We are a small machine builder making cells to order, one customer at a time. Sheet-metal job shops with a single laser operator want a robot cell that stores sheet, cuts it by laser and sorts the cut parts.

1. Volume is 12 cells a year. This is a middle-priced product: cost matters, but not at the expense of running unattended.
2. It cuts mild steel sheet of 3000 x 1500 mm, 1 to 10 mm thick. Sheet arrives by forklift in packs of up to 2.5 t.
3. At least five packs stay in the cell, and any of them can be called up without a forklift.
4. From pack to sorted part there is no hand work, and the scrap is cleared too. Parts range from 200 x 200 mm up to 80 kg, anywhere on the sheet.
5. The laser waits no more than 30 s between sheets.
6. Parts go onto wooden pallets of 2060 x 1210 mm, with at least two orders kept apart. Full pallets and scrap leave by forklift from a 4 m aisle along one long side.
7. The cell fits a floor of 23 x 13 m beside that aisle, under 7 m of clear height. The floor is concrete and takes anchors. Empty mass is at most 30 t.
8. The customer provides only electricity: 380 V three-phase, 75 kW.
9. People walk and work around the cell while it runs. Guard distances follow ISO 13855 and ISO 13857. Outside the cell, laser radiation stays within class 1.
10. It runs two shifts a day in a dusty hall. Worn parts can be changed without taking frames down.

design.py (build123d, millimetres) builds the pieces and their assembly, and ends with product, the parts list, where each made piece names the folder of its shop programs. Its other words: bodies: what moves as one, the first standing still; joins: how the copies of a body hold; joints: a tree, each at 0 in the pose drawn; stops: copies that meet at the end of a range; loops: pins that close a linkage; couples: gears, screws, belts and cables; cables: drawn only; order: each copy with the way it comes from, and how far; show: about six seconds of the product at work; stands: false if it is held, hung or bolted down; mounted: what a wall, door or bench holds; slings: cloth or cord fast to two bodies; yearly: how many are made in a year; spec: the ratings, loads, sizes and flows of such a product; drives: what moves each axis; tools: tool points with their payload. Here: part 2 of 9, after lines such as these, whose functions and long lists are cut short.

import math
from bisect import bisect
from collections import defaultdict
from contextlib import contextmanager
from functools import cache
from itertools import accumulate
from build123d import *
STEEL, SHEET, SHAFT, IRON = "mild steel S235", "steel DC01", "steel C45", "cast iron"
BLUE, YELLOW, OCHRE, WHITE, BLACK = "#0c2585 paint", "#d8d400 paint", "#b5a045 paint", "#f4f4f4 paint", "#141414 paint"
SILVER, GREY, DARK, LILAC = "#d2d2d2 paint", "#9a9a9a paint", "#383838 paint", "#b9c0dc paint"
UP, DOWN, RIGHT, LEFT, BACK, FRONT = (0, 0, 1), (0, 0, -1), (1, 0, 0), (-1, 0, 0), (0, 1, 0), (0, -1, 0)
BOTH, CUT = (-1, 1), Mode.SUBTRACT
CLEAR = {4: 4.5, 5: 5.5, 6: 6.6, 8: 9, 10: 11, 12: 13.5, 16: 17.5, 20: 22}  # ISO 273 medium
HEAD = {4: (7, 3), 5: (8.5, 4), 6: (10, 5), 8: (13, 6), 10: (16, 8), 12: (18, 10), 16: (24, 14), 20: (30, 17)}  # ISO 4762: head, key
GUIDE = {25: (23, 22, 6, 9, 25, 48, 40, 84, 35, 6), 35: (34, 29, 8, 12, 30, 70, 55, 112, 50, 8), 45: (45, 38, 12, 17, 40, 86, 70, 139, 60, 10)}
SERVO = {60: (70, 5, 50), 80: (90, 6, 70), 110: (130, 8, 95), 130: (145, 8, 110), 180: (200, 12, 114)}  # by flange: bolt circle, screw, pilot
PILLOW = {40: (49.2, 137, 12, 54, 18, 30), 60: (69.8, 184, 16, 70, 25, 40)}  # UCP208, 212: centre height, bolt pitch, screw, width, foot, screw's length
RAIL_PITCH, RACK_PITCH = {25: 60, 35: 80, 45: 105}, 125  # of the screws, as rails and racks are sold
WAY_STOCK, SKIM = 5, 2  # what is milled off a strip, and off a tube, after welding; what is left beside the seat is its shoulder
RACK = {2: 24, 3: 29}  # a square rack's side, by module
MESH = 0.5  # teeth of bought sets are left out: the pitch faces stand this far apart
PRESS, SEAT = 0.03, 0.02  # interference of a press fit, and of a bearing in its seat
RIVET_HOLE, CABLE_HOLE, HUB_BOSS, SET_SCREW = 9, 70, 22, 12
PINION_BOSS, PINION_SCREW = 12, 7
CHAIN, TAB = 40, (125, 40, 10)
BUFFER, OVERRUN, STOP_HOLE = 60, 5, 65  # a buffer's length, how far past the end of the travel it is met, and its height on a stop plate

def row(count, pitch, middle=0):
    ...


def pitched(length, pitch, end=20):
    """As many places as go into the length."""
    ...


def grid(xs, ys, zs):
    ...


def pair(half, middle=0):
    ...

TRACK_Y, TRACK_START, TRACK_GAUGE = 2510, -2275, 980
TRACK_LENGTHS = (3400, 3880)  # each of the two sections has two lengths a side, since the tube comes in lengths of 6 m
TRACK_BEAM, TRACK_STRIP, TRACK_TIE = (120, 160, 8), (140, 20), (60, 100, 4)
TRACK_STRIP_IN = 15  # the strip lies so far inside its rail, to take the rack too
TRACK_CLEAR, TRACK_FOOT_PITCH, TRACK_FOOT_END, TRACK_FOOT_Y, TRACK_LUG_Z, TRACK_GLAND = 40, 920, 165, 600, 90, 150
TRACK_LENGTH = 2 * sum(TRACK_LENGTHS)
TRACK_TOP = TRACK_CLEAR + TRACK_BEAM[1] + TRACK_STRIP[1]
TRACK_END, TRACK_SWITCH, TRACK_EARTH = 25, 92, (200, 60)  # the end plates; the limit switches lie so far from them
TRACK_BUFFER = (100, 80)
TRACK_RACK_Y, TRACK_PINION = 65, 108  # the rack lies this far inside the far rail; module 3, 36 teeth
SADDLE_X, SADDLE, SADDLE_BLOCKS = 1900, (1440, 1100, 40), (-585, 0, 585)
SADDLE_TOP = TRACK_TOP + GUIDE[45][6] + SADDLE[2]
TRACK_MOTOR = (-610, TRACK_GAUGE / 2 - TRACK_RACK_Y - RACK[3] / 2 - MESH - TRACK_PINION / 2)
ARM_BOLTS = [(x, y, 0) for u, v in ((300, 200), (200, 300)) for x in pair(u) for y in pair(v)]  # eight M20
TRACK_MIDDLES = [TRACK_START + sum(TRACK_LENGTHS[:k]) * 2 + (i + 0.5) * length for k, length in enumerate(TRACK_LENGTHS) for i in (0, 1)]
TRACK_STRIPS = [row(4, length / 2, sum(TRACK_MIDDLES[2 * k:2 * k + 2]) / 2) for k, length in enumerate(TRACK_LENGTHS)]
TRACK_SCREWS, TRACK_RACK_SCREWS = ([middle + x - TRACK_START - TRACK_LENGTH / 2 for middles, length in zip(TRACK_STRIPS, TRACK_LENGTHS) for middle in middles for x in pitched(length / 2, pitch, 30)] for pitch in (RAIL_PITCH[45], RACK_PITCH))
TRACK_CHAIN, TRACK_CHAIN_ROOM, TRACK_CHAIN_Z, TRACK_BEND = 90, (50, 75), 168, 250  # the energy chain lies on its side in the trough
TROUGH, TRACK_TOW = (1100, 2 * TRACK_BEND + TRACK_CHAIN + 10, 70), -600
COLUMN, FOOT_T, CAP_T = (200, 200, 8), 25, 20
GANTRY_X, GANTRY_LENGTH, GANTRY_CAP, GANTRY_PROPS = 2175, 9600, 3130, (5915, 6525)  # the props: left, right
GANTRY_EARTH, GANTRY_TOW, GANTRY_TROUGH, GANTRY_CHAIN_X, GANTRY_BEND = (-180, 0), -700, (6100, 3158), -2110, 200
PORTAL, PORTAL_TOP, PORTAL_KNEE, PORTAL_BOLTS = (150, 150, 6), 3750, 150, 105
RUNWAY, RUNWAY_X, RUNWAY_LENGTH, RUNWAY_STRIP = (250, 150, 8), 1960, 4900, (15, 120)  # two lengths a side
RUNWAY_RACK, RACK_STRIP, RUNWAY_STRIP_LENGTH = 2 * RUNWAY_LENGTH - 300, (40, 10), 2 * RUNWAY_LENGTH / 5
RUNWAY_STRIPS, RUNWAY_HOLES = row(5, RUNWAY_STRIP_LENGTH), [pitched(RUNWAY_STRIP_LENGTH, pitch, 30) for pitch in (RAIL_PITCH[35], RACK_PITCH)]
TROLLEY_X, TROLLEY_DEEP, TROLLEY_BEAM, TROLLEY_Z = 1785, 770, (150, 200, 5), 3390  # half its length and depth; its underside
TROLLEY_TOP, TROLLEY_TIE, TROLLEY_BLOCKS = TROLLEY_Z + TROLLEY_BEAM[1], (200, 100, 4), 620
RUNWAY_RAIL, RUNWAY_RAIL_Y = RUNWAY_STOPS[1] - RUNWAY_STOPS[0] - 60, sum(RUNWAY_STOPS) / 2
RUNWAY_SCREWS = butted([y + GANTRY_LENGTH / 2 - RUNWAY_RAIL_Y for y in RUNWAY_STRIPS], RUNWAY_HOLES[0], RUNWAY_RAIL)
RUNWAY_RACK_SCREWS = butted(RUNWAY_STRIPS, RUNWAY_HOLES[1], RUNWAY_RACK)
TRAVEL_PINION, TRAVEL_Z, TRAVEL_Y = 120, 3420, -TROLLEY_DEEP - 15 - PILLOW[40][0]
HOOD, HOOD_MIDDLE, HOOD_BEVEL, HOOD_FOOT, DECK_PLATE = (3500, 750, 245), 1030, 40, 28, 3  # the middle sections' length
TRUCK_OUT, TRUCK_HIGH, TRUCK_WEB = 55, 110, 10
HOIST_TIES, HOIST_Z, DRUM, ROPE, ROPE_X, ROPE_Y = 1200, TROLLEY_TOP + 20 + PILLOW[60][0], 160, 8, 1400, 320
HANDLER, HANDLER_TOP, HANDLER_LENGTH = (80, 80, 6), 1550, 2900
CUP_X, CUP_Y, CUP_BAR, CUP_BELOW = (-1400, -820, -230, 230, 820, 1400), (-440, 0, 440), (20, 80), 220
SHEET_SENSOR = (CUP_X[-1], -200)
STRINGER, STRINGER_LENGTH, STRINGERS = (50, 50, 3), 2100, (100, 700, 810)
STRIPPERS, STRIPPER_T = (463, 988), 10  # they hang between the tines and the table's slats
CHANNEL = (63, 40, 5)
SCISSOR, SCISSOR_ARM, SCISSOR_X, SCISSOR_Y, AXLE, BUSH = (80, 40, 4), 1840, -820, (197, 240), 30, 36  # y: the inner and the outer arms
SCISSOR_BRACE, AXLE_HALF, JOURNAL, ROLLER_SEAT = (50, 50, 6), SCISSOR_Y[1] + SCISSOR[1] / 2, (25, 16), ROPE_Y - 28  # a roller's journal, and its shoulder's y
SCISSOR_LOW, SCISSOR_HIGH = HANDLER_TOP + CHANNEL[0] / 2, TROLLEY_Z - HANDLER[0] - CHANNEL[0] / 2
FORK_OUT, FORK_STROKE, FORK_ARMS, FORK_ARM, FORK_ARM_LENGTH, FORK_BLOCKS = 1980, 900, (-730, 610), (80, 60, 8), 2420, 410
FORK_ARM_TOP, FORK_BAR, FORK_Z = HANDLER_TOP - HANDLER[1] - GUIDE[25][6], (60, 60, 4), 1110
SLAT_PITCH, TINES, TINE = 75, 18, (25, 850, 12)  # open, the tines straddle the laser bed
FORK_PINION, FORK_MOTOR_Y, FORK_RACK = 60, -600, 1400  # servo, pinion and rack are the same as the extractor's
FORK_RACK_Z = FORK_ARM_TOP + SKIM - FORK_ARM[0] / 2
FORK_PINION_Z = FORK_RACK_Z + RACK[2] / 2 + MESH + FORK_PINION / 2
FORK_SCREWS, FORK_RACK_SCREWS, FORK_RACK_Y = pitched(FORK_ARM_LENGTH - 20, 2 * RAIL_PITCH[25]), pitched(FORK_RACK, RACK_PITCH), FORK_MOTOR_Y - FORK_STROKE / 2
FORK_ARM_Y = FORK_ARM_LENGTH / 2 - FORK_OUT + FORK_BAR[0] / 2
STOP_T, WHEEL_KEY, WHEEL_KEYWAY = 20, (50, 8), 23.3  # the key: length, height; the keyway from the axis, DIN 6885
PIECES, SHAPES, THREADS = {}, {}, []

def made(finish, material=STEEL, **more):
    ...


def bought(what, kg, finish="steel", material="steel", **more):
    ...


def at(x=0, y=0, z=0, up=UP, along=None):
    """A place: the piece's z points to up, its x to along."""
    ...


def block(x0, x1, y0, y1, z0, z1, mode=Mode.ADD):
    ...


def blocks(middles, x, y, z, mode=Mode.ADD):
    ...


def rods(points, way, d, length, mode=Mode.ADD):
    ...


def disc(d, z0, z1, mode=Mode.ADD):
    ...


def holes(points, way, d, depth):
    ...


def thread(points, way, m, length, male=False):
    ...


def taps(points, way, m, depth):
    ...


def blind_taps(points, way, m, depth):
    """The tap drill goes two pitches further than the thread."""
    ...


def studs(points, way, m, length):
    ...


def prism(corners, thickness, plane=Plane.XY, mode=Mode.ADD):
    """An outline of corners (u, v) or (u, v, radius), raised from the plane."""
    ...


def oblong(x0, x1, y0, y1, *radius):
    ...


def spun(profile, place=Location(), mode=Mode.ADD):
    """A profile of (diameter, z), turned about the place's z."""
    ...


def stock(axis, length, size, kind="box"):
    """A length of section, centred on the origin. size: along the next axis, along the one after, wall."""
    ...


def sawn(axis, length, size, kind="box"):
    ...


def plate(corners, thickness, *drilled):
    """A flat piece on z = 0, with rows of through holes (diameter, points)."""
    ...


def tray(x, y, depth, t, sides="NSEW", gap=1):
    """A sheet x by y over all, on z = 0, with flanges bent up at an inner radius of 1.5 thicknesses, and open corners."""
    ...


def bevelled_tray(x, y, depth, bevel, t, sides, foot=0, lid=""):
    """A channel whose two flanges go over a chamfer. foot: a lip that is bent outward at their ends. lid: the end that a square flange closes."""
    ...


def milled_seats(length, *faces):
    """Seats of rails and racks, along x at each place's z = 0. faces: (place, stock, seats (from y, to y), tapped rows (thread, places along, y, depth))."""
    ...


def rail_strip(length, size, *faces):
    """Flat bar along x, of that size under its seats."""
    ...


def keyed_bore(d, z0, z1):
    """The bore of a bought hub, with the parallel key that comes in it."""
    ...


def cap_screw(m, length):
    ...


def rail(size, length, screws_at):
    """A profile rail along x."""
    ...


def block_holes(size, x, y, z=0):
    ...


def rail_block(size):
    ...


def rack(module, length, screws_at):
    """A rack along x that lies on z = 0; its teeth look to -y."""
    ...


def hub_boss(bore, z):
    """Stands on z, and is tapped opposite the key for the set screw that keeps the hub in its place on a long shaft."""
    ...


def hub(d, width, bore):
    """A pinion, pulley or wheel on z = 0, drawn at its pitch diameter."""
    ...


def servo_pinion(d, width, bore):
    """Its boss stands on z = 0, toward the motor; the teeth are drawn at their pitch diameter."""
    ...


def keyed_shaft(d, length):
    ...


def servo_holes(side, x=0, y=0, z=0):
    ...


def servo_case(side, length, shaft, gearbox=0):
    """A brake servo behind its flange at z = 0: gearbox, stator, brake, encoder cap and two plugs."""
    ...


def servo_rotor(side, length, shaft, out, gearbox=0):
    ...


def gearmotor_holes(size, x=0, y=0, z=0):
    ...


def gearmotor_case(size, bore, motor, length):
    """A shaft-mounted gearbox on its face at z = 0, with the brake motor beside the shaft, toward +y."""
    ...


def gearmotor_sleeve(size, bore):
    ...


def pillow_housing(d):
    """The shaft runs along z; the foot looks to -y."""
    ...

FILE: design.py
def pillow_insert(d):
    with BuildPart() as piece:
        disc(d + 16, -PILLOW[d][3] / 2 + 4, PILLOW[d][3] / 2 - 4)
        disc(d + 25, -8, 8)
        disc(d, -d, d, CUT)
    return piece.part


def endless(span, d, thick, wide):
    """A belt about two pulleys of that pitch diameter, at x = 0 and x = span; its teeth are left out"""
    with BuildPart() as piece:
        with BuildSketch(Plane.XY.offset(-wide / 2)), Locations((span / 2, 0)):
            SlotCenterToCenter(span, d + thick)
            SlotCenterToCenter(span, d - thick, mode=CUT)
        extrude(amount=wide)
    return piece.part


def stud_unit(profile, m, length):
    """A round unit on z = 0 with a threaded stud below."""
    with BuildPart() as piece:
        spun([(0, 0), *profile, (0, profile[-1][1])])
        studs([(0, 0, 0)], DOWN, m, length)
    return piece.part


GUIDE_25, GUIDE_35, GUIDE_45 = "profile rail and carriage 25, 26.5 kN", "profile rail and carriage 35, 49.5 kN", "profile rail and carriage 45, 77.6 kN"


@bought(GUIDE_25, 0.5)
def make_guide_block_25():
    return rail_block(25)


@bought(GUIDE_35, 1.5)
def make_guide_block_35():
    return rail_block(35)


@bought(GUIDE_45, 2.7)
def make_guide_block_45():
    return rail_block(45)


@bought("pillow block UCP208, shaft 40", 1.4, DARK, "cast iron")
def make_pillow_block_40():
    return pillow_housing(40)


@bought("pillow block UCP208, shaft 40", 0.6)
def make_bearing_insert_40():
    return pillow_insert(40)


@bought("pillow block UCP212, shaft 60", 3.4, DARK, "cast iron")
def make_pillow_block_60():
    return pillow_housing(60)


@bought("pillow block UCP212, shaft 60", 0.9)
def make_bearing_insert_60():
    return pillow_insert(60)


@bought("polyurethane buffer 70 x 60, stud M12", 0.3, "black rubber", "rubber")
def make_buffer():
    return stud_unit([(70, 0), (70, BUFFER - 15), (50, BUFFER)], 12, 15)


def hexagon_nut(m, flats, high):
    with BuildPart() as piece:
        with BuildSketch():
            RegularPolygon(flats / 2, 6, major_radius=False)
            Circle(m / 2, mode=CUT)
        extrude(amount=high)
    return piece.part


@bought("ISO4026 M8x12", 0.003, "blackened steel")
def make_set_screw():
    with BuildPart() as piece:
        spun([(0, 0), (8, 0), (8, 0.6 - SET_SCREW), (6.8, -SET_SCREW), (0, -SET_SCREW)])
        with BuildSketch():
            RegularPolygon(2, 6, major_radius=False)
        extrude(amount=-4.7, mode=CUT)
    return piece.part


@bought("ISO4032 M4", 0.001, "zinc steel")
def make_nut_m4():
    return hexagon_nut(4, 7, 3.2)


@bought("ISO4032 M16", 0.03, "zinc steel")
def make_nut_m16():
    return hexagon_nut(16, 24, 14.8)


@bought("blind rivet nut M6, flush head, sheet 0.5 to 3, steel", 0.004, "zinc steel")
def make_rivet_nut():
    """Flush with the sheet at z = 0. The collar that forms behind the sheet is left out"""
    with BuildPart() as piece:
        spun([(7.2, 0), (RIVET_HOLE + PRESS, 0), (RIVET_HOLE + PRESS, -12), (6, -12), (6, -5), (7.2, -5)])
        thread([(0, 0, -5)], DOWN, 6, 7)
    return piece.part


def cable_bush(d, wall):
    """Lines a hole in a wall below z = 0, and is squeezed into it."""
    with BuildPart() as piece:
        spun([(d - 8, 3), (d + 10, 3), (d + 10, 0), (d + 0.8, 0), (d + 0.8, -wall), (d - 8, -wall)])
    return piece.part


# ---------------------------------------------------------------- the assembly's book: places, bodies, joins, order
PLACES, BODIES, WHERE, PLUGS = defaultdict(list), defaultdict(list, frame=[]), {}, {}
JOINS, JOINTS, COUPLES, LOOPS, STOPS, DRIVES, CABLES, TOOLS, MOUNTED, EARTHS, SLINGS, ORDER = ([] for _ in range(12))
NOW = {"frame": Location(), "body": "frame", "steps": ORDER, "welded": []}


@contextmanager
def on(body=None, frame=Location(), **more):
    """What follows belongs to that body, and is placed in that frame."""
    before = dict(NOW)
    NOW.update(body=body or NOW["body"], frame=NOW["frame"] * frame, **more)
    yield
    NOW.update(before)


def point(p):
    return [round(v, 4) for v in (NOW["frame"] * Pos(*p)).position]


def heading(way):
    return [round(v, 6) for v in (NOW["frame"] * Pos(*way)).position - NOW["frame"].position]


def step(names, way, travel):
    """way: where the pieces come from, or a list of moves from their place outward."""
    how = {"path": [heading(move) for move in way]} if isinstance(way, list) else {"from": heading(way), "travel": travel}
    NOW["steps"].append({"put": list(names), **how})


@contextmanager
def group(name, way=UP, travel=500):
    """What follows is built aside and then set in as one."""
    name += f" {len(WHERE)}" * any(s.get("group") == name for s in NOW["steps"])
    with on(steps=[], welded=[]):
        yield
        steps = NOW["steps"]
    NOW["steps"].append({"group": name, "steps": steps})
    step(["@" + name], way, travel)


def place(make, where, body=None):
    PLACES[make.name].append(NOW["frame"] * (where if isinstance(where, Location) else Pos(*where)))
    name = f"{make.name}-{len(PLACES[make.name])}"
    BODIES[body or NOW["body"]].append(name)
    WHERE[name] = make, PLACES[make.name][-1]
    return name


def put(make, *places, way=UP, travel=200, body=None, in_place=None, **joins):
    """Copies of one piece in one step. joins: the kind, and the copies that each is joined to."""
    names = [place(make, where, body) for where in places]
    if in_place:
        NOW["steps"].append({"put": names, "in_place": in_place})
    else:
        step(names, way, travel)
    JOINS.extend([name, other, kind] for name in names for kind, others in joins.items() for other in ([others] if isinstance(others, str) else others))
    return names if len(names) > 1 else names[0]


def unit(where, *parts, way=UP, travel=200):
    """The parts (piece, body) of one bought unit, in one step."""
    names = [place(make, where, body) for make, body in parts]
    step(names, way, travel)
    return names


@cache
def own_box(make):
    return make().bounding_box()


@cache
def extent(name):
    make, where = WHERE[name]
    box = own_box(make)
    corners = [tuple((where * Pos(*c)).position) for c in grid(*zip(box.min, box.max))]
    return [(min(v), max(v)) for v in zip(*corners)]


def abut(a, b):
    shared = sorted(min(p[1], q[1]) - max(p[0], q[0]) for p, q in zip(extent(a), extent(b)))
    return abs(shared[0]) < 0.02 and shared[1] > 1.4


def weld(make, *places, way=UP, travel=200, to=None, but=(), anchored=False):
    """Sets each copy in and MAG-welds it to the copies named, or else to those of this weldment that it abuts."""
    names = []
    for where in places:
        names.append(name := put(make, where, way=way, travel=travel))
        mates = [other for other in NOW["welded"] if abut(name, other) and WHERE[other][0] not in but] if to is None else [to] if isinstance(to, str) else to
        JOINS.extend([name, other, "weld"] for other in mates)
        NOW["welded"].append(name)
    MOUNTED.extend(names * anchored)
    return names if len(names) > 1 else names[0]


def screws(m, length, points, way=DOWN, body=None, singly=False, travel=None):
    """Cap screws, class 12.9, set with threadlocker, whose heads bear at the points and whose shanks run along way."""
    name, back = f"Cap screw M{m}x{length}", tuple(-Vector(way))
    if name not in SHAPES:
        PIECES[name], SHAPES[name] = {"bought": f"ISO4762 M{m}x{length}", "finish": "blackened steel"}, cache(lambda: cap_screw(m, length))
        SHAPES[name].name = name
    for lot in [[p] for p in points] if singly else [points]:
        put(SHAPES[name], *[at(*p, back) for p in lot], way=back, travel=travel or length + 20, body=body)


def earth(where, m=8, length=20):
    """The screw of a frame's earth lead, in a tapped hole that is free of paint."""
    with on(frame=where):
        screws(m, length, [(0, 0, 0)])
        EARTHS.append(point((0, 0, 0)))


def joint(name, kind, parent, child, where, axis, span=None, **more):
    JOINTS.append({"name": name, "type": kind, "on": parent, "moves": child, "at": point(where), "axis": heading(axis), **({"range": list(span)} if span else {}), **more})


def couple(follows, drive, ratio, *between, **more):
    COUPLES.append({"follows": follows, "drive": drive, **({"ratio": ratio} if ratio else {}), **({"between": list(between)} if between else {}), **more})


def drive(name, by, rated, peak, speed, **more):
    DRIVES.append({"joint": name, "by": list(by), "rated": rated, "peak": peak, "speed": speed, "brake": True, **more})


def roll(d):
    """Degrees that a pinion turns for a millimetre of travel."""
    return 360 / (math.pi * d)


def cable(d, *points, finish="black rubber"):
    """points: (body, place), in the present frame; or a list of them from spots()."""
    given = [q for p in points for q in (p if isinstance(p, list) else spots(*p))]
    through = given[:1]
    for (last, a), (body, b) in zip(given, given[1:]):
        run = Vector(b) - Vector(a)
        if body == last and run.length > 700:  # clips keep a long run straight
            through += [[body, [round(v, 1) for v in Vector(a) + run.normalized() * s]] for s in (90, 220, run.length - 220, run.length - 90)]
        through.append([body, b])
    CABLES.append({"d": d, "finish": finish, "through": through})


def spots(body, *points):
    return [[body, point(p)] for p in points]


def rounded(radius, *corners):
    """The points of a lead that takes each corner between its two ends at that radius."""
    corners = [Vector(c) for c in corners]
    points = corners[:1]
    for a, b, c in zip(corners, corners[1:], corners[2:]):
        into, out = (b - a).normalized(), (c - b).normalized()
        angle, inward = math.radians(into.get_angle(out)), (out - into * out.dot(into)).normalized()
        start = b - into * radius * math.tan(angle / 2)
        points += [start + (into * math.sin(t) + inward * (1 - math.cos(t))) * radius for t in (0, angle / 2, angle)]
    return points + corners[-1:]


def chain_way(base, fixed, carriage, towed, way, run):
    """From an energy chain's fixed end so far along way, round the bend and back to its towed end."""
    way, turn = Vector(way), Vector(fixed) + Vector(way) * run
    across = Vector(towed) - Vector(fixed)
    radius = (across - way * across.dot(way)) / 2
    bend = [turn + radius * (1 - math.cos(a)) + way * radius.length * math.sin(a) for a in map(math.radians, range(0, 181, 45))]
    return spots(base, fixed, turn - way * 100, *bend, bend[-1] - way * 40) + spots(carriage, towed)


def energy_chain(path, d=CHAIN):
    """Energy chains, 50 x 75 inside and R250 on the track, 32 x 57 elsewhere (R100 on the cart, else R200), are drawn round and listed as cables"""
    cable(d, path, finish="#9a9a9a plastic")
    return path


def guideway(make, size, where, screws_at, blocks_at, body, length=None, travel=200):
    """A profile rail with its blocks, which belong to that body; then the rail's screws. The blocks are slid aside for those under them."""
    h, m, sink, usual = GUIDE[size][1:5]

    def covered(shift):
        return {x for x in screws_at for b in blocks_at if abs(x - b - shift) < (GUIDE[size][7] + HEAD[m][0]) / 2 + 2}

    with on(frame=where):
        names = [place(make, Location()), *[place(SHAPES[f"Guide block {size}"], (x, 0, 0), body) for x in blocks_at]]
        step(names, UP, travel)
        screws(m, length or usual, grid([x for x in screws_at if x not in covered(0)], 0, h - sink))
        if covered(0):
            shift = next(u for u in (math.copysign(v, -sum(blocks_at)) for v in range(20, 400, 10)) if not covered(u) & covered(0))
            screws(m, length or usual, grid(sorted(covered(0)), 0, h - sink))
            NOW["steps"][-1]["aside"] = {name: heading((shift, 0, 0)) for name in names[1:]}
    return names


def screw_rack(make, module, where, screws_at, length, travel=60):
    with on(frame=where):
        name = put(make, Location(), travel=travel)
        screws(8, length, grid(screws_at, 0, RACK[module] - 9))
    return name


def plug(case, body):
    """Notes the way into the plug of the motor that turns this body."""
    x, y, z = case().faces().sort_by(Axis.Y)[-1].center()
    PLUGS[body] = spots(NOW["body"], (x, y + 45, z), (x, y, z))


def servo(case, rotor, side, where, body, length, driven=None, travel=200):
    """A servo and its four screws, with a wheel that is shrunk on (piece, z) or keyed and set (piece, z, bore). The shaft is a body on a hinge of its own."""
    m = SERVO[side][1]
    with on(frame=where):
        with group(body, *((travel,) if isinstance(travel, list) else (DOWN, travel))):
            names = unit(Location(), (case, None), (rotor, body))
            if driven:
                wheel, z, *bore = driven
                names.append(put(wheel, (0, 0, z), body=body, press=[] if bore else names[1]))
                if bore:
                    put(make_set_screw, at(-bore[0] / 2 - SET_SCREW, 0, z + PINION_SCREW, LEFT), way=LEFT, travel=30, body=body)
        screws(m, length, servo_holes(side, z=-1.5 * m), UP, singly=True)
        plug(case, body)
        joint(body, "hinge", NOW["body"], body, (0, 0, 0), UP)
    return names


def slide_on(make, where, bore, body, way=DOWN, travel=60):
    """A keyed hub, boss first, and its set screw."""
    with on(body, where):
        name = put(make, Location(), way=way, travel=travel)
        put(make_set_screw, at(-bore / 2 - SET_SCREW, 0, own_box(make).max.Z - HUB_BOSS / 2, LEFT), way=LEFT, travel=30)
    return name


def pillow(d, where, body):
    """A pillow block, whose insert turns with that body, and its two screws."""
    high, pitch, m, _, foot, length = PILLOW[d]
    with on(frame=where):
        names = unit(Location(), (SHAPES[f"Pillow block {d}"], None), (SHAPES[f"Bearing insert {d}"], body), way=BACK, travel=30)
        screws(m, length, grid(pair(pitch / 2), foot - high, 0), FRONT)
    return names[1]


def gearmotor(case, sleeve, size, where, body, wall):
    """A shaft-mounted gearmotor, screwed to a plate of that thickness."""
    with on(frame=where):
        names = unit(Location(), (case, None), (sleeve, body), travel=30)
        screws(12, wall + 18, gearmotor_holes(size, z=-wall), UP)
        plug(case, body)
        joint(body, "hinge", NOW["body"], body, (0, 0, 0), UP)
    return names


def copies(name):
    return [where * SHAPES[name]() for where in PLACES[name]]


# ---------------------------------------------------------------- robot track
def track_seats(length):
    (wide, thick), half, inner = TRACK_STRIP, GUIDE[45][0] / 2, TRACK_STRIP_IN - TRACK_RACK_Y
    tapped = [(12, pitched(length, RAIL_PITCH[45], 30), TRACK_STRIP_IN, thick), (12, pair(length / 2 - TRACK_SWITCH), inner, thick), (8, pitched(length, RACK_PITCH, 30), inner, thick)]
    return Pos(0, 0, thick / 2), WAY_STOCK, [(TRACK_STRIP_IN - half, wide / 2), (-wide / 2, inner + RACK[3] / 2)], tapped


def track_strip(length):
    return rail_strip(length, TRACK_STRIP, track_seats(length))


@made(WHITE)
def make_track_beam_short():
    return sawn("X", TRACK_LENGTHS[0], TRACK_BEAM)


@made(WHITE)
def make_track_beam_long():
    return sawn("X", TRACK_LENGTHS[1], TRACK_BEAM)


@made(WHITE)
def make_track_strip_short():
    return track_strip(TRACK_LENGTHS[0] / 2)


@made(WHITE)
def make_track_strip_long():
    return track_strip(TRACK_LENGTHS[1] / 2)


@made(GREY)
def make_track_tie():
    return sawn("Y", TRACK_GAUGE - TRACK_BEAM[0], TRACK_TIE)


@made(SILVER)
def make_track_lug():
    return plate([(-60, -50), (60, -50), (45, 45, 15), (-45, 45, 15)], 20, (20, [(0, 0)]))


@made(WHITE)
def make_track_end_plate():
    half, high = TRACK_GAUGE / 2 + 90, SADDLE_TOP - SADDLE[2] / 2
    return plate(oblong(-half, half, 20, high + TRACK_BUFFER[0] / 2, 15), TRACK_END, (12, grid(pair(TRACK_GAUGE / 2), high, 0)), (CABLE_HOLE, [(0, TRACK_GLAND)]), (8, [TRACK_EARTH]))


@bought("polyurethane buffer 100 x 80, stud M12", 0.8, "black rubber", "rubber")
def make_track_buffer():
    d, long = TRACK_BUFFER
    return stud_unit([(d, 0), (d, long - 15), (d - 20, long)], 12, 15)


@bought("cable bush 70 x 25", 0.03, "black rubber", "rubber")
def make_track_bush():
    return cable_bush(CABLE_HOLE, TRACK_END)


@bought("inductive limit switch M12, range 4 mm, 24 V, with lock nut and plug", 0.05)
def make_limit_switch():
    """Its thread sets it 2.5 under the carriage, which covers it before the buffers."""
    face = GUIDE[45][6] - 2.5
    return stud_unit([(19, 0), (19, 4), (11.8, 4), (11.8, face)], 12, TRACK_STRIP[1] - 2)


@made(SILVER, SHEET)
def make_cable_trough():
    with BuildPart() as piece:
        tray(*TROUGH, 2, "NS")
    return piece.part


@made(SILVER)
def make_flat_tab():
    """Tows the moving end of an energy chain; on a cassette, the lift's sensors read it; on a fork's arm and on the extractor, it keeps the rail in its blocks."""
    return sawn("X", TAB[0], TAB[1:])


@made(DARK)
def make_track_carriage():
    x, y, t = SADDLE
    guides = [p for u in SADDLE_BLOCKS for v in pair(TRACK_GAUGE / 2) for p in block_holes(45, u, v)]
    return plate(oblong(-x / 2, x / 2, -y / 2, y / 2, 30), t, (CLEAR[10], guides), (20, ARM_BOLTS), (12, servo_holes(180, *TRACK_MOTOR)), (118, [TRACK_MOTOR]), (120, [(0, 0)]))


@bought("levelling foot M20 x 150 with lock nut, anchored, 40 kN", 0.9, "zinc steel")
def make_levelling_foot():
    with BuildPart() as piece:
        spun([(0, 0), (90, 0), (90, 10), (40, 22), (0, 22)])
        for z in (22, TRACK_LUG_Z - 16):
            with BuildSketch(Plane.XY.offset(z)):
                RegularPolygon(15, 6, major_radius=False)
            extrude(amount=16)
        disc(20, 22, TRACK_LUG_Z)
        studs([(0, 0, TRACK_LUG_Z)], UP, 20, 160 - TRACK_LUG_Z)
    return piece.part


@bought(GUIDE_45, 151, "blackened steel")
def make_track_rail():
    return rail(45, TRACK_LENGTH - 20, TRACK_SCREWS)  # a butt-jointed set


TRACK_RACK_SET = "ground helical rack and pinion set, module 3, 36 teeth"
TRACK_SERVO = "brake servo 4.5 kW 380 V 2200 rpm 20 N m, absolute encoder, brake 24 N m, with planetary gearbox 10 to 1"


@bought(TRACK_RACK_SET, 86, "blackened steel")
def make_track_rack():
    return rack(3, TRACK_LENGTH - 20, TRACK_RACK_SCREWS)


@bought(TRACK_RACK_SET, 1.2)
def make_track_pinion():
    return servo_pinion(TRACK_PINION, 28, 40)


@bought(TRACK_SERVO, 32, BLACK)
def make_track_motor():
    return servo_case(180, 260, 40, 110)


@bought(TRACK_SERVO, 8)
def make_track_motor_shaft():
    return servo_rotor(180, 260, 40, SADDLE_TOP - TRACK_TOP - 2, 110)

def lay_track():
    end, joint_x, rails_y = TRACK_START + TRACK_LENGTH, TRACK_START + 2 * TRACK_LENGTHS[0], pair(TRACK_GAUGE / 2)
    middle, buffer_z, tie_top = TRACK_START + TRACK_LENGTH / 2, SADDLE_TOP - SADDLE[2] / 2, TRACK_CLEAR + 20 + TRACK_TIE[0]
    sections = ((make_track_beam_short, make_track_strip_short, -1, 8, TRACK_START, 6), (make_track_beam_long, make_track_strip_long, 1, 9, end, 7))
    with on(frame=Pos(0, TRACK_Y, 0)):
        for k, (beam, strip, s, count, stop, troughs) in enumerate(sections):
            xs, feet = TRACK_MIDDLES[2 * k:2 * k + 2], [joint_x + s * (TRACK_FOOT_END + i * TRACK_FOOT_PITCH) for i in range(count)]
            with group(f"track section {k + 1}"):
                weld(beam, *grid(xs, rails_y, TRACK_CLEAR + TRACK_BEAM[1] / 2))
                weld(make_track_tie, *grid(feet, 0, tie_top - TRACK_TIE[0] / 2))
                weld(strip, *[at(x, y - math.copysign(TRACK_STRIP_IN, y), TRACK_TOP - TRACK_STRIP[1] / 2, UP, RIGHT if y > 0 else LEFT) for x in TRACK_STRIPS[k] for y in rails_y])
                weld(make_track_lug, *[at(x, y, TRACK_LUG_Z, UP, RIGHT if y > 0 else LEFT) for x in feet for y in pair(TRACK_FOOT_Y)], way=DOWN)
                weld(make_cable_trough, *grid([joint_x + s * (5 + (i + 0.5) * TROUGH[0]) for i in range(troughs)], 0, tie_top))
                outward = at(stop, 0, 0, (s, 0, 0), (0, s, 0))
                end_plate = weld(make_track_end_plate, outward, way=(s, 0, 0))
                MOUNTED.extend(put(make_levelling_foot, *grid(feet, pair(TRACK_FOOT_Y), 0), way=DOWN))
                put(make_limit_switch, (stop - s * TRACK_SWITCH, rails_y[0] + TRACK_RACK_Y, TRACK_TOP))
                put(make_track_bush, outward * Pos(0, TRACK_GLAND, TRACK_END), way=(s, 0, 0), press=end_plate)
                earth(outward * Pos(*TRACK_EARTH, TRACK_END))
        for y in rails_y:
            guideway(make_track_rail, 45, Pos(middle, y, TRACK_TOP), TRACK_SCREWS, [SADDLE_X + x - middle for x in SADDLE_BLOCKS], "track carriage")
        teeth = screw_rack(make_track_rack, 3, Pos(middle, rails_y[1] - TRACK_RACK_Y, TRACK_TOP), TRACK_RACK_SCREWS, 35)
        for s, stop in zip(BOTH, (TRACK_START, end)):
            put(make_track_buffer, *[at(stop, y, buffer_z, (-s, 0, 0)) for y in rails_y], way=(-s, 0, 0))
        with on("track carriage", Pos(SADDLE_X, 0, SADDLE_TOP)):
            with group("carriage plate", UP, 200):
                weld(make_track_carriage, (0, 0, -SADDLE[2]))
                weld(make_flat_tab, at(TRACK_TOW, (TRACK_CHAIN + TAB[2]) / 2 - TRACK_BEND, -SADDLE[2] - TAB[0] / 2, BACK, UP), way=DOWN)
            screws(10, 55, [p for x in SADDLE_BLOCKS for y in rails_y for p in block_holes(45, x, y)])
            *motor, pinion = servo(make_track_motor, make_track_motor_shaft, 180, at(*TRACK_MOTOR, 0, DOWN), "track pinion", 40, (make_track_pinion, SADDLE_TOP - TRACK_TOP - 30 - PINION_BOSS, 40))
            spare = SADDLE[0] / 2 + TRACK_BUFFER[1] + 25
            joint("track", "slide", "frame", "track carriage", (0, 0, -SADDLE[2]), RIGHT, (TRACK_START + spare - SADDLE_X, end - spare - SADDLE_X))
        couple("track pinion", "track", -roll(TRACK_PINION), pinion, teeth, unit=True)
        drive("track", motor, 3500, 9500, 1200)


# ---------------------------------------------------------------- gantry frame
def mitred(length, size, start, end):
    """Box section along x, whose ends lean by these angles so that its top is the longer side."""
    with BuildPart() as piece:
        stock("X", length + 2 * size[1], size)
        for s, angle in ((-1, start), (1, end)):
            a = math.radians(angle)
            split(bisect_by=Plane((s * length / 2, 0, 0), z_dir=(-s * math.cos(a), 0, math.sin(a))))
    return piece.part


@made(BLUE)
def make_gantry_foot():
    return plate(oblong(-235, 535, -165, 165, 10), FOOT_T, (26, grid([-180, 480], pair(115), 0)), (40, [(0, 0)]), (8, [GANTRY_EARTH]))


@made(BLUE)
def make_gantry_column():
    return sawn("Z", GANTRY_CAP - CAP_T - FOOT_T, COLUMN)


@made(BLUE)
def make_foot_gusset():
    return plate([(0, 0), (350, 0), (350, 25), (25, 650), (0, 650)], 12)


@made(BLUE)
def make_knee_gusset():
    return plate([(0, 0), (190, 0), (190, 20), (20, 260), (0, 260)], 12)


@made(BLUE)
def make_column_cap():
    return plate(oblong(-130, 310, -130, 130, 10), CAP_T, (16, grid(pair(PORTAL_BOLTS), pair(PORTAL_BOLTS), 0)))


@made(BLUE)
def make_portal_flange():
    return plate(oblong(-130, 130, -130, 130, 10), CAP_T, (CLEAR[16], grid(pair(PORTAL_BOLTS), pair(PORTAL_BOLTS), 0)), (40, [(0, 0)]))


PORTAL_LEG = PORTAL_TOP - PORTAL[1] / 2 - PORTAL_KNEE - GANTRY_CAP - CAP_T


@made(BLUE)
def make_portal_leg():
    return mitred(PORTAL_LEG, PORTAL, 0, 22.5)


@made(BLUE)
def make_portal_knee():
    return mitred(PORTAL_KNEE * math.sqrt(2), PORTAL, 22.5, 22.5)


@made(BLUE)
def make_portal_beam():
    return mitred(2 * (GANTRY_X - PORTAL_KNEE), PORTAL, 22.5, 22.5)


TRAVEL_RACK_Z = TRAVEL_Z - TRAVEL_PINION / 2 - MESH - RACK[2] / 2
RUNWAY_SEAT = (Pos(0, 0, RUNWAY_STRIP[0] / 2), WAY_STOCK, [(-GUIDE[35][0] / 2, 50 - GUIDE[35][0] / 2)], [(8, RUNWAY_HOLES[0], 0, RUNWAY_STRIP[0])])
RACK_SEAT = (Pos(0, 0, RACK_STRIP[1] / 2), WAY_STOCK, [tuple(pair(RACK_STRIP[0] / 2))], [(8, RUNWAY_HOLES[1], 0, RACK_STRIP[1])])


@made(BLUE)
def make_runway():
    return sawn("Y", RUNWAY_LENGTH, RUNWAY)


@made(SILVER)
def make_runway_strip():
    return rail_strip(RUNWAY_STRIP_LENGTH, RUNWAY_STRIP[::-1], RUNWAY_SEAT)


@made(BLUE)
def make_rack_strip():
    return rail_strip(RUNWAY_STRIP_LENGTH, RACK_STRIP, RACK_SEAT)


@made(BLUE)
def make_stop_plate():
    """Takes a buffer or a limit switch."""
    return plate(oblong(-45, 45, 0, 110, 8), STOP_T, (12, [(0, STOP_HOLE)]))


@bought(GUIDE_35, 54)
def make_runway_rail():
    return rail(35, RUNWAY_RAIL, RUNWAY_SCREWS)  # a butt-jointed set


TRAVEL_RACK_SET = "rack and pinion set, module 2, 60 teeth"


@bought(TRAVEL_RACK_SET, 40)
def make_runway_rack():
    return rack(2, RUNWAY_RACK, RUNWAY_RACK_SCREWS)


@bought(TRAVEL_RACK_SET, 1.5)
def make_travel_pinion():
    return hub(TRAVEL_PINION, 20, 40)


# ---------------------------------------------------------------- loader carriage
@made(SILVER)
def make_carriage_beam():
    return sawn("X", 2 * TROLLEY_X, TROLLEY_BEAM)


@made(SILVER)
def make_carriage_truck():
    return plate(oblong(TROLLEY_X - RUNWAY_X, TRUCK_OUT, -TROLLEY_DEEP, TROLLEY_DEEP), 20, (CLEAR[8], [p for y in pair(TROLLEY_BLOCKS) for p in block_holes(35, 0, y)]))


@made(SILVER)
def make_truck_web():
    wide = RUNWAY_X + TRUCK_OUT - TRUCK_WEB - TROLLEY_X
    return plate(oblong(0, wide, 0, TRUCK_HIGH), TRUCK_WEB, (50, [(wide / 2, TRUCK_HIGH / 2)]))


@made(SILVER)
def make_truck_side():
    with BuildPart() as piece:
        prism(oblong(-TROLLEY_DEEP, TROLLEY_DEEP, 0, TRUCK_HIGH), TRUCK_WEB)
        for x in row(3, 500):
            prism(oblong(x - 200, x + 200, 25, TRUCK_HIGH - 25, 20), TRUCK_WEB, mode=CUT)
    return piece.part


@made(SILVER)
def make_bearing_pad_40():
    """Takes a pillow block; on edge on the laser's bridge, it takes a buffer."""
    return plate(oblong(-95, 95, -35, 35, 5), 15, (12, grid(pair(PILLOW[40][1] / 2), 0, 0)))


@made(SILVER)
def make_travel_motor_plate():
    """The same on the loader, the cart and the shuttle tables."""
    return torque_plate(120, 40, -TRAVEL_Y - TROLLEY_DEEP, 150)


def torque_plate(size, bore, reach, high=None):
    """Carries a gearmotor, from a face that lies at x = reach."""
    return plate(oblong(-size / 2, reach, -size / 2, high or size / 2), 12, (CLEAR[12], gearmotor_holes(size)), (bore + 6, [(0, 0)]))


@made(SILVER)
def make_hoist_motor_plate():
    return torque_plate(220, 60, 117, 260)


@made(SILVER)
def make_hoist_motor_bearer():
    return sawn("Y", 2 * (TROLLEY_DEEP - TROLLEY_BEAM[0]), (120, 80, 5))


@made(SILVER)
def make_scissor_bearer():
    return sawn("X", 2 * HOIST_TIES + TROLLEY_TIE[1], HANDLER)


@made(SILVER)
def make_roller_channel():
    return sawn("Y", 560, CHANNEL, "channel")


def scissor_bar(x0, x1, bores):
    with BuildPart() as piece:
        stock("X", x1 - x0, (SCISSOR[1], SCISSOR[0], SCISSOR[2]))
        for x, d in bores:
            holes([(x - (x0 + x1) / 2, -SCISSOR[1] / 2, 0)], BACK, d, SCISSOR[1])
    return piece.part


LUG_REACH = TROLLEY_Z - SCISSOR_HIGH


@made(SILVER)
def make_upper_scissor_lug():
    return scissor_bar(-LUG_REACH, 45, [(0, AXLE)])


@made(SILVER)
def make_lower_scissor_lug():
    return scissor_bar(-LUG_REACH, 45, [(0, BUSH)])


def scissor_arm(*bores):
    return scissor_bar(-SCISSOR_ARM / 2 - 45, SCISSOR_ARM / 2 + 45, zip(row(3, SCISSOR_ARM / 2), bores))


@made(SILVER)
def make_outer_scissor_arm():
    return scissor_arm(AXLE, AXLE, AXLE)


@made(SILVER)
def make_upper_scissor_arm():
    return scissor_arm(BUSH, BUSH, BUSH)


@made(SILVER)
def make_lower_scissor_arm():
    return scissor_arm(BUSH, BUSH, AXLE)


@made(SILVER)
def make_scissor_brace():
    return sawn("Y", 2 * SCISSOR_Y[0] - SCISSOR[1], SCISSOR_BRACE)


@made("steel", "alloy steel 42CrMo4")
def make_scissor_axle():
    """Flush with the outer arms, and tapped at both ends for its washers' screws"""
    with BuildPart() as piece:
        disc(AXLE + 2 * SEAT, -AXLE_HALF, AXLE_HALF)
        chamfer(piece.edges().filter_by(GeomType.CIRCLE), 1)
        for s in BOTH:
            blind_taps([(0, 0, s * AXLE_HALF)], (0, 0, -s), 10, 20)
    return piece.part


@made("steel", SHAFT)
def make_roller_axle():
    body, journal, end = AXLE + 2 * SEAT, JOURNAL[0] + 2 * SEAT, ROLLER_SEAT + JOURNAL[1]
    half = [(body, ROLLER_SEAT - 1), (body - 1, ROLLER_SEAT), (journal, ROLLER_SEAT), (journal, end - 1), (journal - 2, end), (0, end)]
    with BuildPart() as piece:
        spun([(d, -z) for d, z in half[::-1]] + half)
    return piece.part


@made("bronze", "phosphor bronze")
def make_scissor_bush():
    collar = SCISSOR_Y[1] - SCISSOR_Y[0] - SCISSOR[1] - 0.3
    with BuildPart() as piece:
        spun([(AXLE + 0.1, -SCISSOR[1]), (BUSH - 1, -SCISSOR[1]), (BUSH + 2 * PRESS, 1 - SCISSOR[1]), (BUSH + 2 * PRESS, 0), (44, 0), (44, collar), (AXLE + 0.1, collar)])
    return piece.part


@bought("track roller 25 x 52 x 15, sealed", 0.14)
def make_scissor_roller():
    with BuildPart() as piece:
        spun([(JOURNAL[0], 0), (52, 0), (52, 15), (JOURNAL[0], 15)])
    return piece.part


HOOD_OUTER, HOOD_SCREW_Y, HOOD_SCREW_END = HOOD[0] / 2 - HOOD_MIDDLE, HOOD[1] / 2 + 16, 80
HOOD_SCREWS = [s * x for s in BOTH for x in (HOOD_SCREW_END, *pair(HOOD_SCREW_END, HOOD_MIDDLE), HOOD[0] / 2 - HOOD_SCREW_END)]


@made(BLUE, SHEET)
def make_carriage_deck():
    return plate(oblong(-TROLLEY_X + 20, TROLLEY_X - 20, HOOD[1] / 2 - 2, TROLLEY_DEEP - 25), DECK_PLATE, (RIVET_HOLE, grid(HOOD_SCREWS, HOOD_SCREW_Y, 0)))


def hood_section(length):
    bevelled_tray(length - 3, HOOD[1], HOOD[2], HOOD_BEVEL, 2, "NS", HOOD_FOOT)
    holes(grid(pair(length / 2 - HOOD_SCREW_END), pair(HOOD_SCREW_Y), HOOD[2]), DOWN, 7.5, 2)


@made(BLUE, SHEET)
def make_carriage_hood():
    """A middle section, with a grid of slits over the hoist motor."""
    nodes = grid(row(9, 105), row(6, 105), 1)
    with BuildPart() as piece:
        hood_section(HOOD_MIDDLE)
        blocks(nodes, 90, 10, 2, CUT)
        blocks(nodes, 10, 90, 2, CUT)
    return piece.part


@made(BLUE, SHEET)
def make_outer_hood():
    with BuildPart() as piece:
        hood_section(HOOD_OUTER)
    return piece.part


@made(GREY, SHEET)
def make_hood_end():
    half, high = HOOD[1] / 2 - 3, HOOD[2] + DECK_PLATE - 3
    return plate([(-half, 0), (half, 0), (half, high, 70), (-half, high, 70)], 3)


TRAVEL_GEARMOTOR = "brake servo 2.2 kW 380 V 2000 rpm 10.5 N m, absolute encoder, brake 20 N m, with hollow-shaft gearbox 25 to 1"
HOIST_GEARMOTOR = "brake motor 4 kW 380 V 1440 rpm 26.5 N m, absolute encoder, brake 50 N m, with hollow-shaft gearbox 75 to 1"


@bought(TRAVEL_GEARMOTOR, 22, GREY)
def make_small_gearmotor():
    return gearmotor_case(120, 40, 120, 300)


@bought(TRAVEL_GEARMOTOR, 1.4)
def make_small_gearmotor_sleeve():
    return gearmotor_sleeve(120, 40)


@bought(HOIST_GEARMOTOR, 88, GREY)
def make_hoist_gearmotor():
    return gearmotor_case(220, 60, 200, 480)


@bought(HOIST_GEARMOTOR, 12)
def make_hoist_gearmotor_sleeve():
    return gearmotor_sleeve(220, 60)


RACK_FACE = RUNWAY_X - RUNWAY[1] / 2 - RACK_STRIP[1]
TRAVEL_SHAFT = RACK_FACE - 2


@bought("keyed shafting 40 h9, C45, cut to length", 36)
def make_travel_shaft():
    return keyed_shaft(40, 2 * TRAVEL_SHAFT)


@bought("keyed shafting 60 h9, C45, cut to length", 63)
def make_hoist_shaft():
    return keyed_shaft(60, 2 * ROPE_X + 160)


@bought("rope drum 160 x 140 for two 8 mm ropes, bore 60", 12)
def make_rope_drum():
    with BuildPart() as piece:
        disc(DRUM, -70, 70)
        rods(grid(0, 0, [-78, 70]), UP, DRUM + 40, 8)
        keyed_bore(60, -78, 78)
        hub_boss(60, 78)
    return piece.part


SHEAVE_OUT = ROPE_X - HOIST_TIES - TROLLEY_TIE[1] / 2


@bought("rope sheave 160 for 8 mm rope, on ball bearings, in a wall bracket", 5)
def make_rope_sheave():
    with BuildPart() as piece:
        block(-45, 45, -45, 45, 0, 12)
        disc(40, 12, SHEAVE_OUT)
        z = SHEAVE_OUT
        spun([(0, z - 14), (DRUM + 20, z - 14), (DRUM + 20, z - 10), (DRUM, z - 4), (DRUM, z + 4), (DRUM + 20, z + 10), (DRUM + 20, z + 14), (0, z + 14)])
        holes(grid(pair(32), pair(32), 0), UP, CLEAR[8], 12)
    return piece.part


SHEAVE_Y = ROPE_Y - (DRUM + ROPE) / 2


@made(SILVER)
def make_hoist_tie():
    with BuildPart() as piece:
        stock("Y", 2 * (TROLLEY_DEEP - TROLLEY_BEAM[0]), (*TROLLEY_TIE[:2], 8))
        taps([p for y in pair(SHEAVE_Y) for p in grid(TROLLEY_TIE[1] / 2, pair(32, y), pair(32))], LEFT, 8, 8)
    return piece.part


# ---------------------------------------------------------------- handler: cups and forks
PUMP_X = 1200


@made(SILVER)
def make_handler_beam():
    with BuildPart() as piece:
        stock("X", HANDLER_LENGTH, HANDLER)
        taps(grid(pair(50, PUMP_X), 0, HANDLER[1] / 2), DOWN, 6, HANDLER[2])
    return piece.part


@made(SILVER)
def make_handler_tie():
    return sawn("Y", 2 * ROPE_Y - HANDLER[0], STRINGER)


@made(SILVER)
def make_handler_stringer():
    return sawn("X", STRINGER_LENGTH, STRINGER)


def cup_bar(half, *more):
    with BuildPart() as piece:
        stock("Y", 2 * half, CUP_BAR)
        holes(grid(0, [*CUP_Y, *more], CUP_BAR[0] / 2), DOWN, CLEAR[16], CUP_BAR[0])
    return piece.part


@made(SILVER)
def make_cup_bar():
    return cup_bar(CUP_Y[2] + 50, SHEET_SENSOR[1])


@made(SILVER)
def make_long_cup_bar():
    return cup_bar(STRINGERS[2] + STRINGER[0] / 2)


@made(SILVER, "structural steel S355")
def make_stripper():
    """Holds the skeleton back while the forks draw out from under it. Its tip leads it over the cassette's edge."""
    long, half = HANDLER_TOP - HANDLER[1] - FORK_Z + TINE[2] + 10, STRINGER[0] / 2
    return plate([(-half, 0), (-half, 20 - long), (8 - half, -long), (0, -long), (half, -80), (half, 0)], STRIPPER_T)


@made(SILVER)
def make_rope_eye():
    return plate([(-35, 0), (35, 0), (35, 80, 25), (-35, 80, 25)], 12, (22, [(0, 48)]))


FORK_PAD_X = (abs(FORK_ARMS[0]) + FORK_ARMS[1]) / 2


@made(SILVER)
def make_fork_pad():
    half = (abs(FORK_ARMS[0]) - FORK_ARMS[1]) / 2
    inner = FORK_BLOCKS - ROPE_Y - HANDLER[0] / 2
    return plate(oblong(-half - 35, half + 35, -inner, inner), 20, (CLEAR[6], [p for x in pair(half) for p in block_holes(25, x, 0)]))


@made(SILVER)
def make_fork_motor_plate():
    reach, top = -FORK_MOTOR_Y - ROPE_Y - HANDLER[0] / 2, HANDLER_TOP - FORK_PINION_Z - 10
    return plate([(-55, -55), (55, -55), (reach, top - 60), (reach, top), (-55, top)], 12, (6, servo_holes(80)), (72, [(0, 0)]))


@bought("vacuum suction cup 125 mm, flat, nitrile, on a sprung stem M16, G1/4", 0.6, "black rubber", "steel")
def make_loader_cup():
    with BuildPart() as piece:
        low = -CUP_BELOW
        spun([(0, low + 10), (90, low + 8), (119, low), (125, low), (125, low + 3), (80, low + 22), (30, low + 28), (30, -12), (36, -12), (36, 0), (0, 0)])
        disc(16, 0, CUP_BAR[0] - 10)
        studs([(0, 0, CUP_BAR[0] - 10)], UP, 16, 32)
        disc(6, low, CUP_BAR[0] + 22, CUT)
    return piece.part


@bought("double-sheet sensor 54 mm with contact switch, 24 V, on a sprung stem M16, with plug", 0.9)
def make_sheet_sensor():
    """It finds the top of the stack, and measures what has been lifted from it."""
    with BuildPart() as piece:
        low = -CUP_BELOW
        spun([(0, low), (54, low), (54, low + 100), (30, low + 100), (30, -12), (36, -12), (36, 0), (0, 0)])
        disc(16, 0, CUP_BAR[0] - 10)
        studs([(0, 0, CUP_BAR[0] - 10)], UP, 16, 32)
    return piece.part


@bought("rotary vane vacuum pump 40 m3/h, to 0.85 bar of vacuum, 1.1 kW 380 V, with check valve, zone valves and vacuum switches", 32, GREY)
def make_vacuum_pump():
    with BuildPart() as piece:
        block(-70, 70, -ROPE_Y - 25, ROPE_Y + 25, 0, 8)
        holes(grid(pair(50), pair(ROPE_Y), 0), UP, CLEAR[6], 8)
        block(-60, 60, -200, 200, 8, 50)
        rods([(0, -230, 115)], BACK, 160, 260)
        block(-85, 85, 30, 220, 30, 200)
    return piece.part


FORK_SEAT = (at(0, 0, FORK_ARM[0] / 2 - SKIM, UP, BACK), SKIM, [tuple(pair(FORK_ARM[1] / 2))], [(6, FORK_SCREWS, 0, FORK_ARM[2] - SKIM)])


@made(SILVER)
def make_fork_arm():
    with BuildPart() as piece:
        stock("Y", FORK_ARM_LENGTH, FORK_ARM)
        milled_seats(FORK_ARM_LENGTH, FORK_SEAT)
        taps(grid(-FORK_ARM[1] / 2, [y + FORK_RACK_Y - FORK_ARM_Y for y in FORK_RACK_SCREWS], 0), RIGHT, 8, FORK_ARM[2])
    return piece.part


FORK_POST = FORK_RACK_Z + FORK_ARM[0] / 2 - FORK_Z - FORK_BAR[1]
COMB_X = (TINES + 4) * SLAT_PITCH / 2


@made(SILVER)
def make_fork_post():
    return sawn("Z", FORK_POST, FORK_BAR)


@made(SILVER)
def make_fork_bar():
    return sawn("X", 2 * COMB_X + TINES * SLAT_PITCH, FORK_BAR)


@made(SILVER, "structural steel S355")
def make_fork_comb():
    wide, long, t = TINE
    xs = row(TINES, SLAT_PITCH)
    teeth = [c for x in xs[::-1] for c in ((x + wide / 2, 45), (x + wide / 2 - 4, long), (x - wide / 2 + 4, long), (x - wide / 2, 45))]
    return plate([(xs[0] - wide / 2, -40), (xs[-1] + wide / 2, -40), *teeth], t)


@bought(GUIDE_25, 8)
def make_fork_rail():
    return rail(25, FORK_ARM_LENGTH - 20, FORK_SCREWS)


SMALL_RACK_SET = "rack and pinion set, module 2, 30 teeth"


@bought(SMALL_RACK_SET, 0.35)
def make_small_pinion():
    return servo_pinion(FORK_PINION, 20, 22)


def scissor_pivot(x, z, eyes, travel, body=None):
    """An axle, pressed into its two eyes and kept in them by a washer and a screw at each end"""
    put(make_scissor_axle, at(x, 0, z, BACK), way=FRONT, travel=travel, body=body, press=eyes)
    for s in BOTH:
        with on(body, at(x, s * AXLE_HALF, z, (0, s, 0))):
            put(make_pin_washer, Location(), travel=20)
            screws(10, 20, [(0, 0, own_box(make_pin_washer).max.Z)])
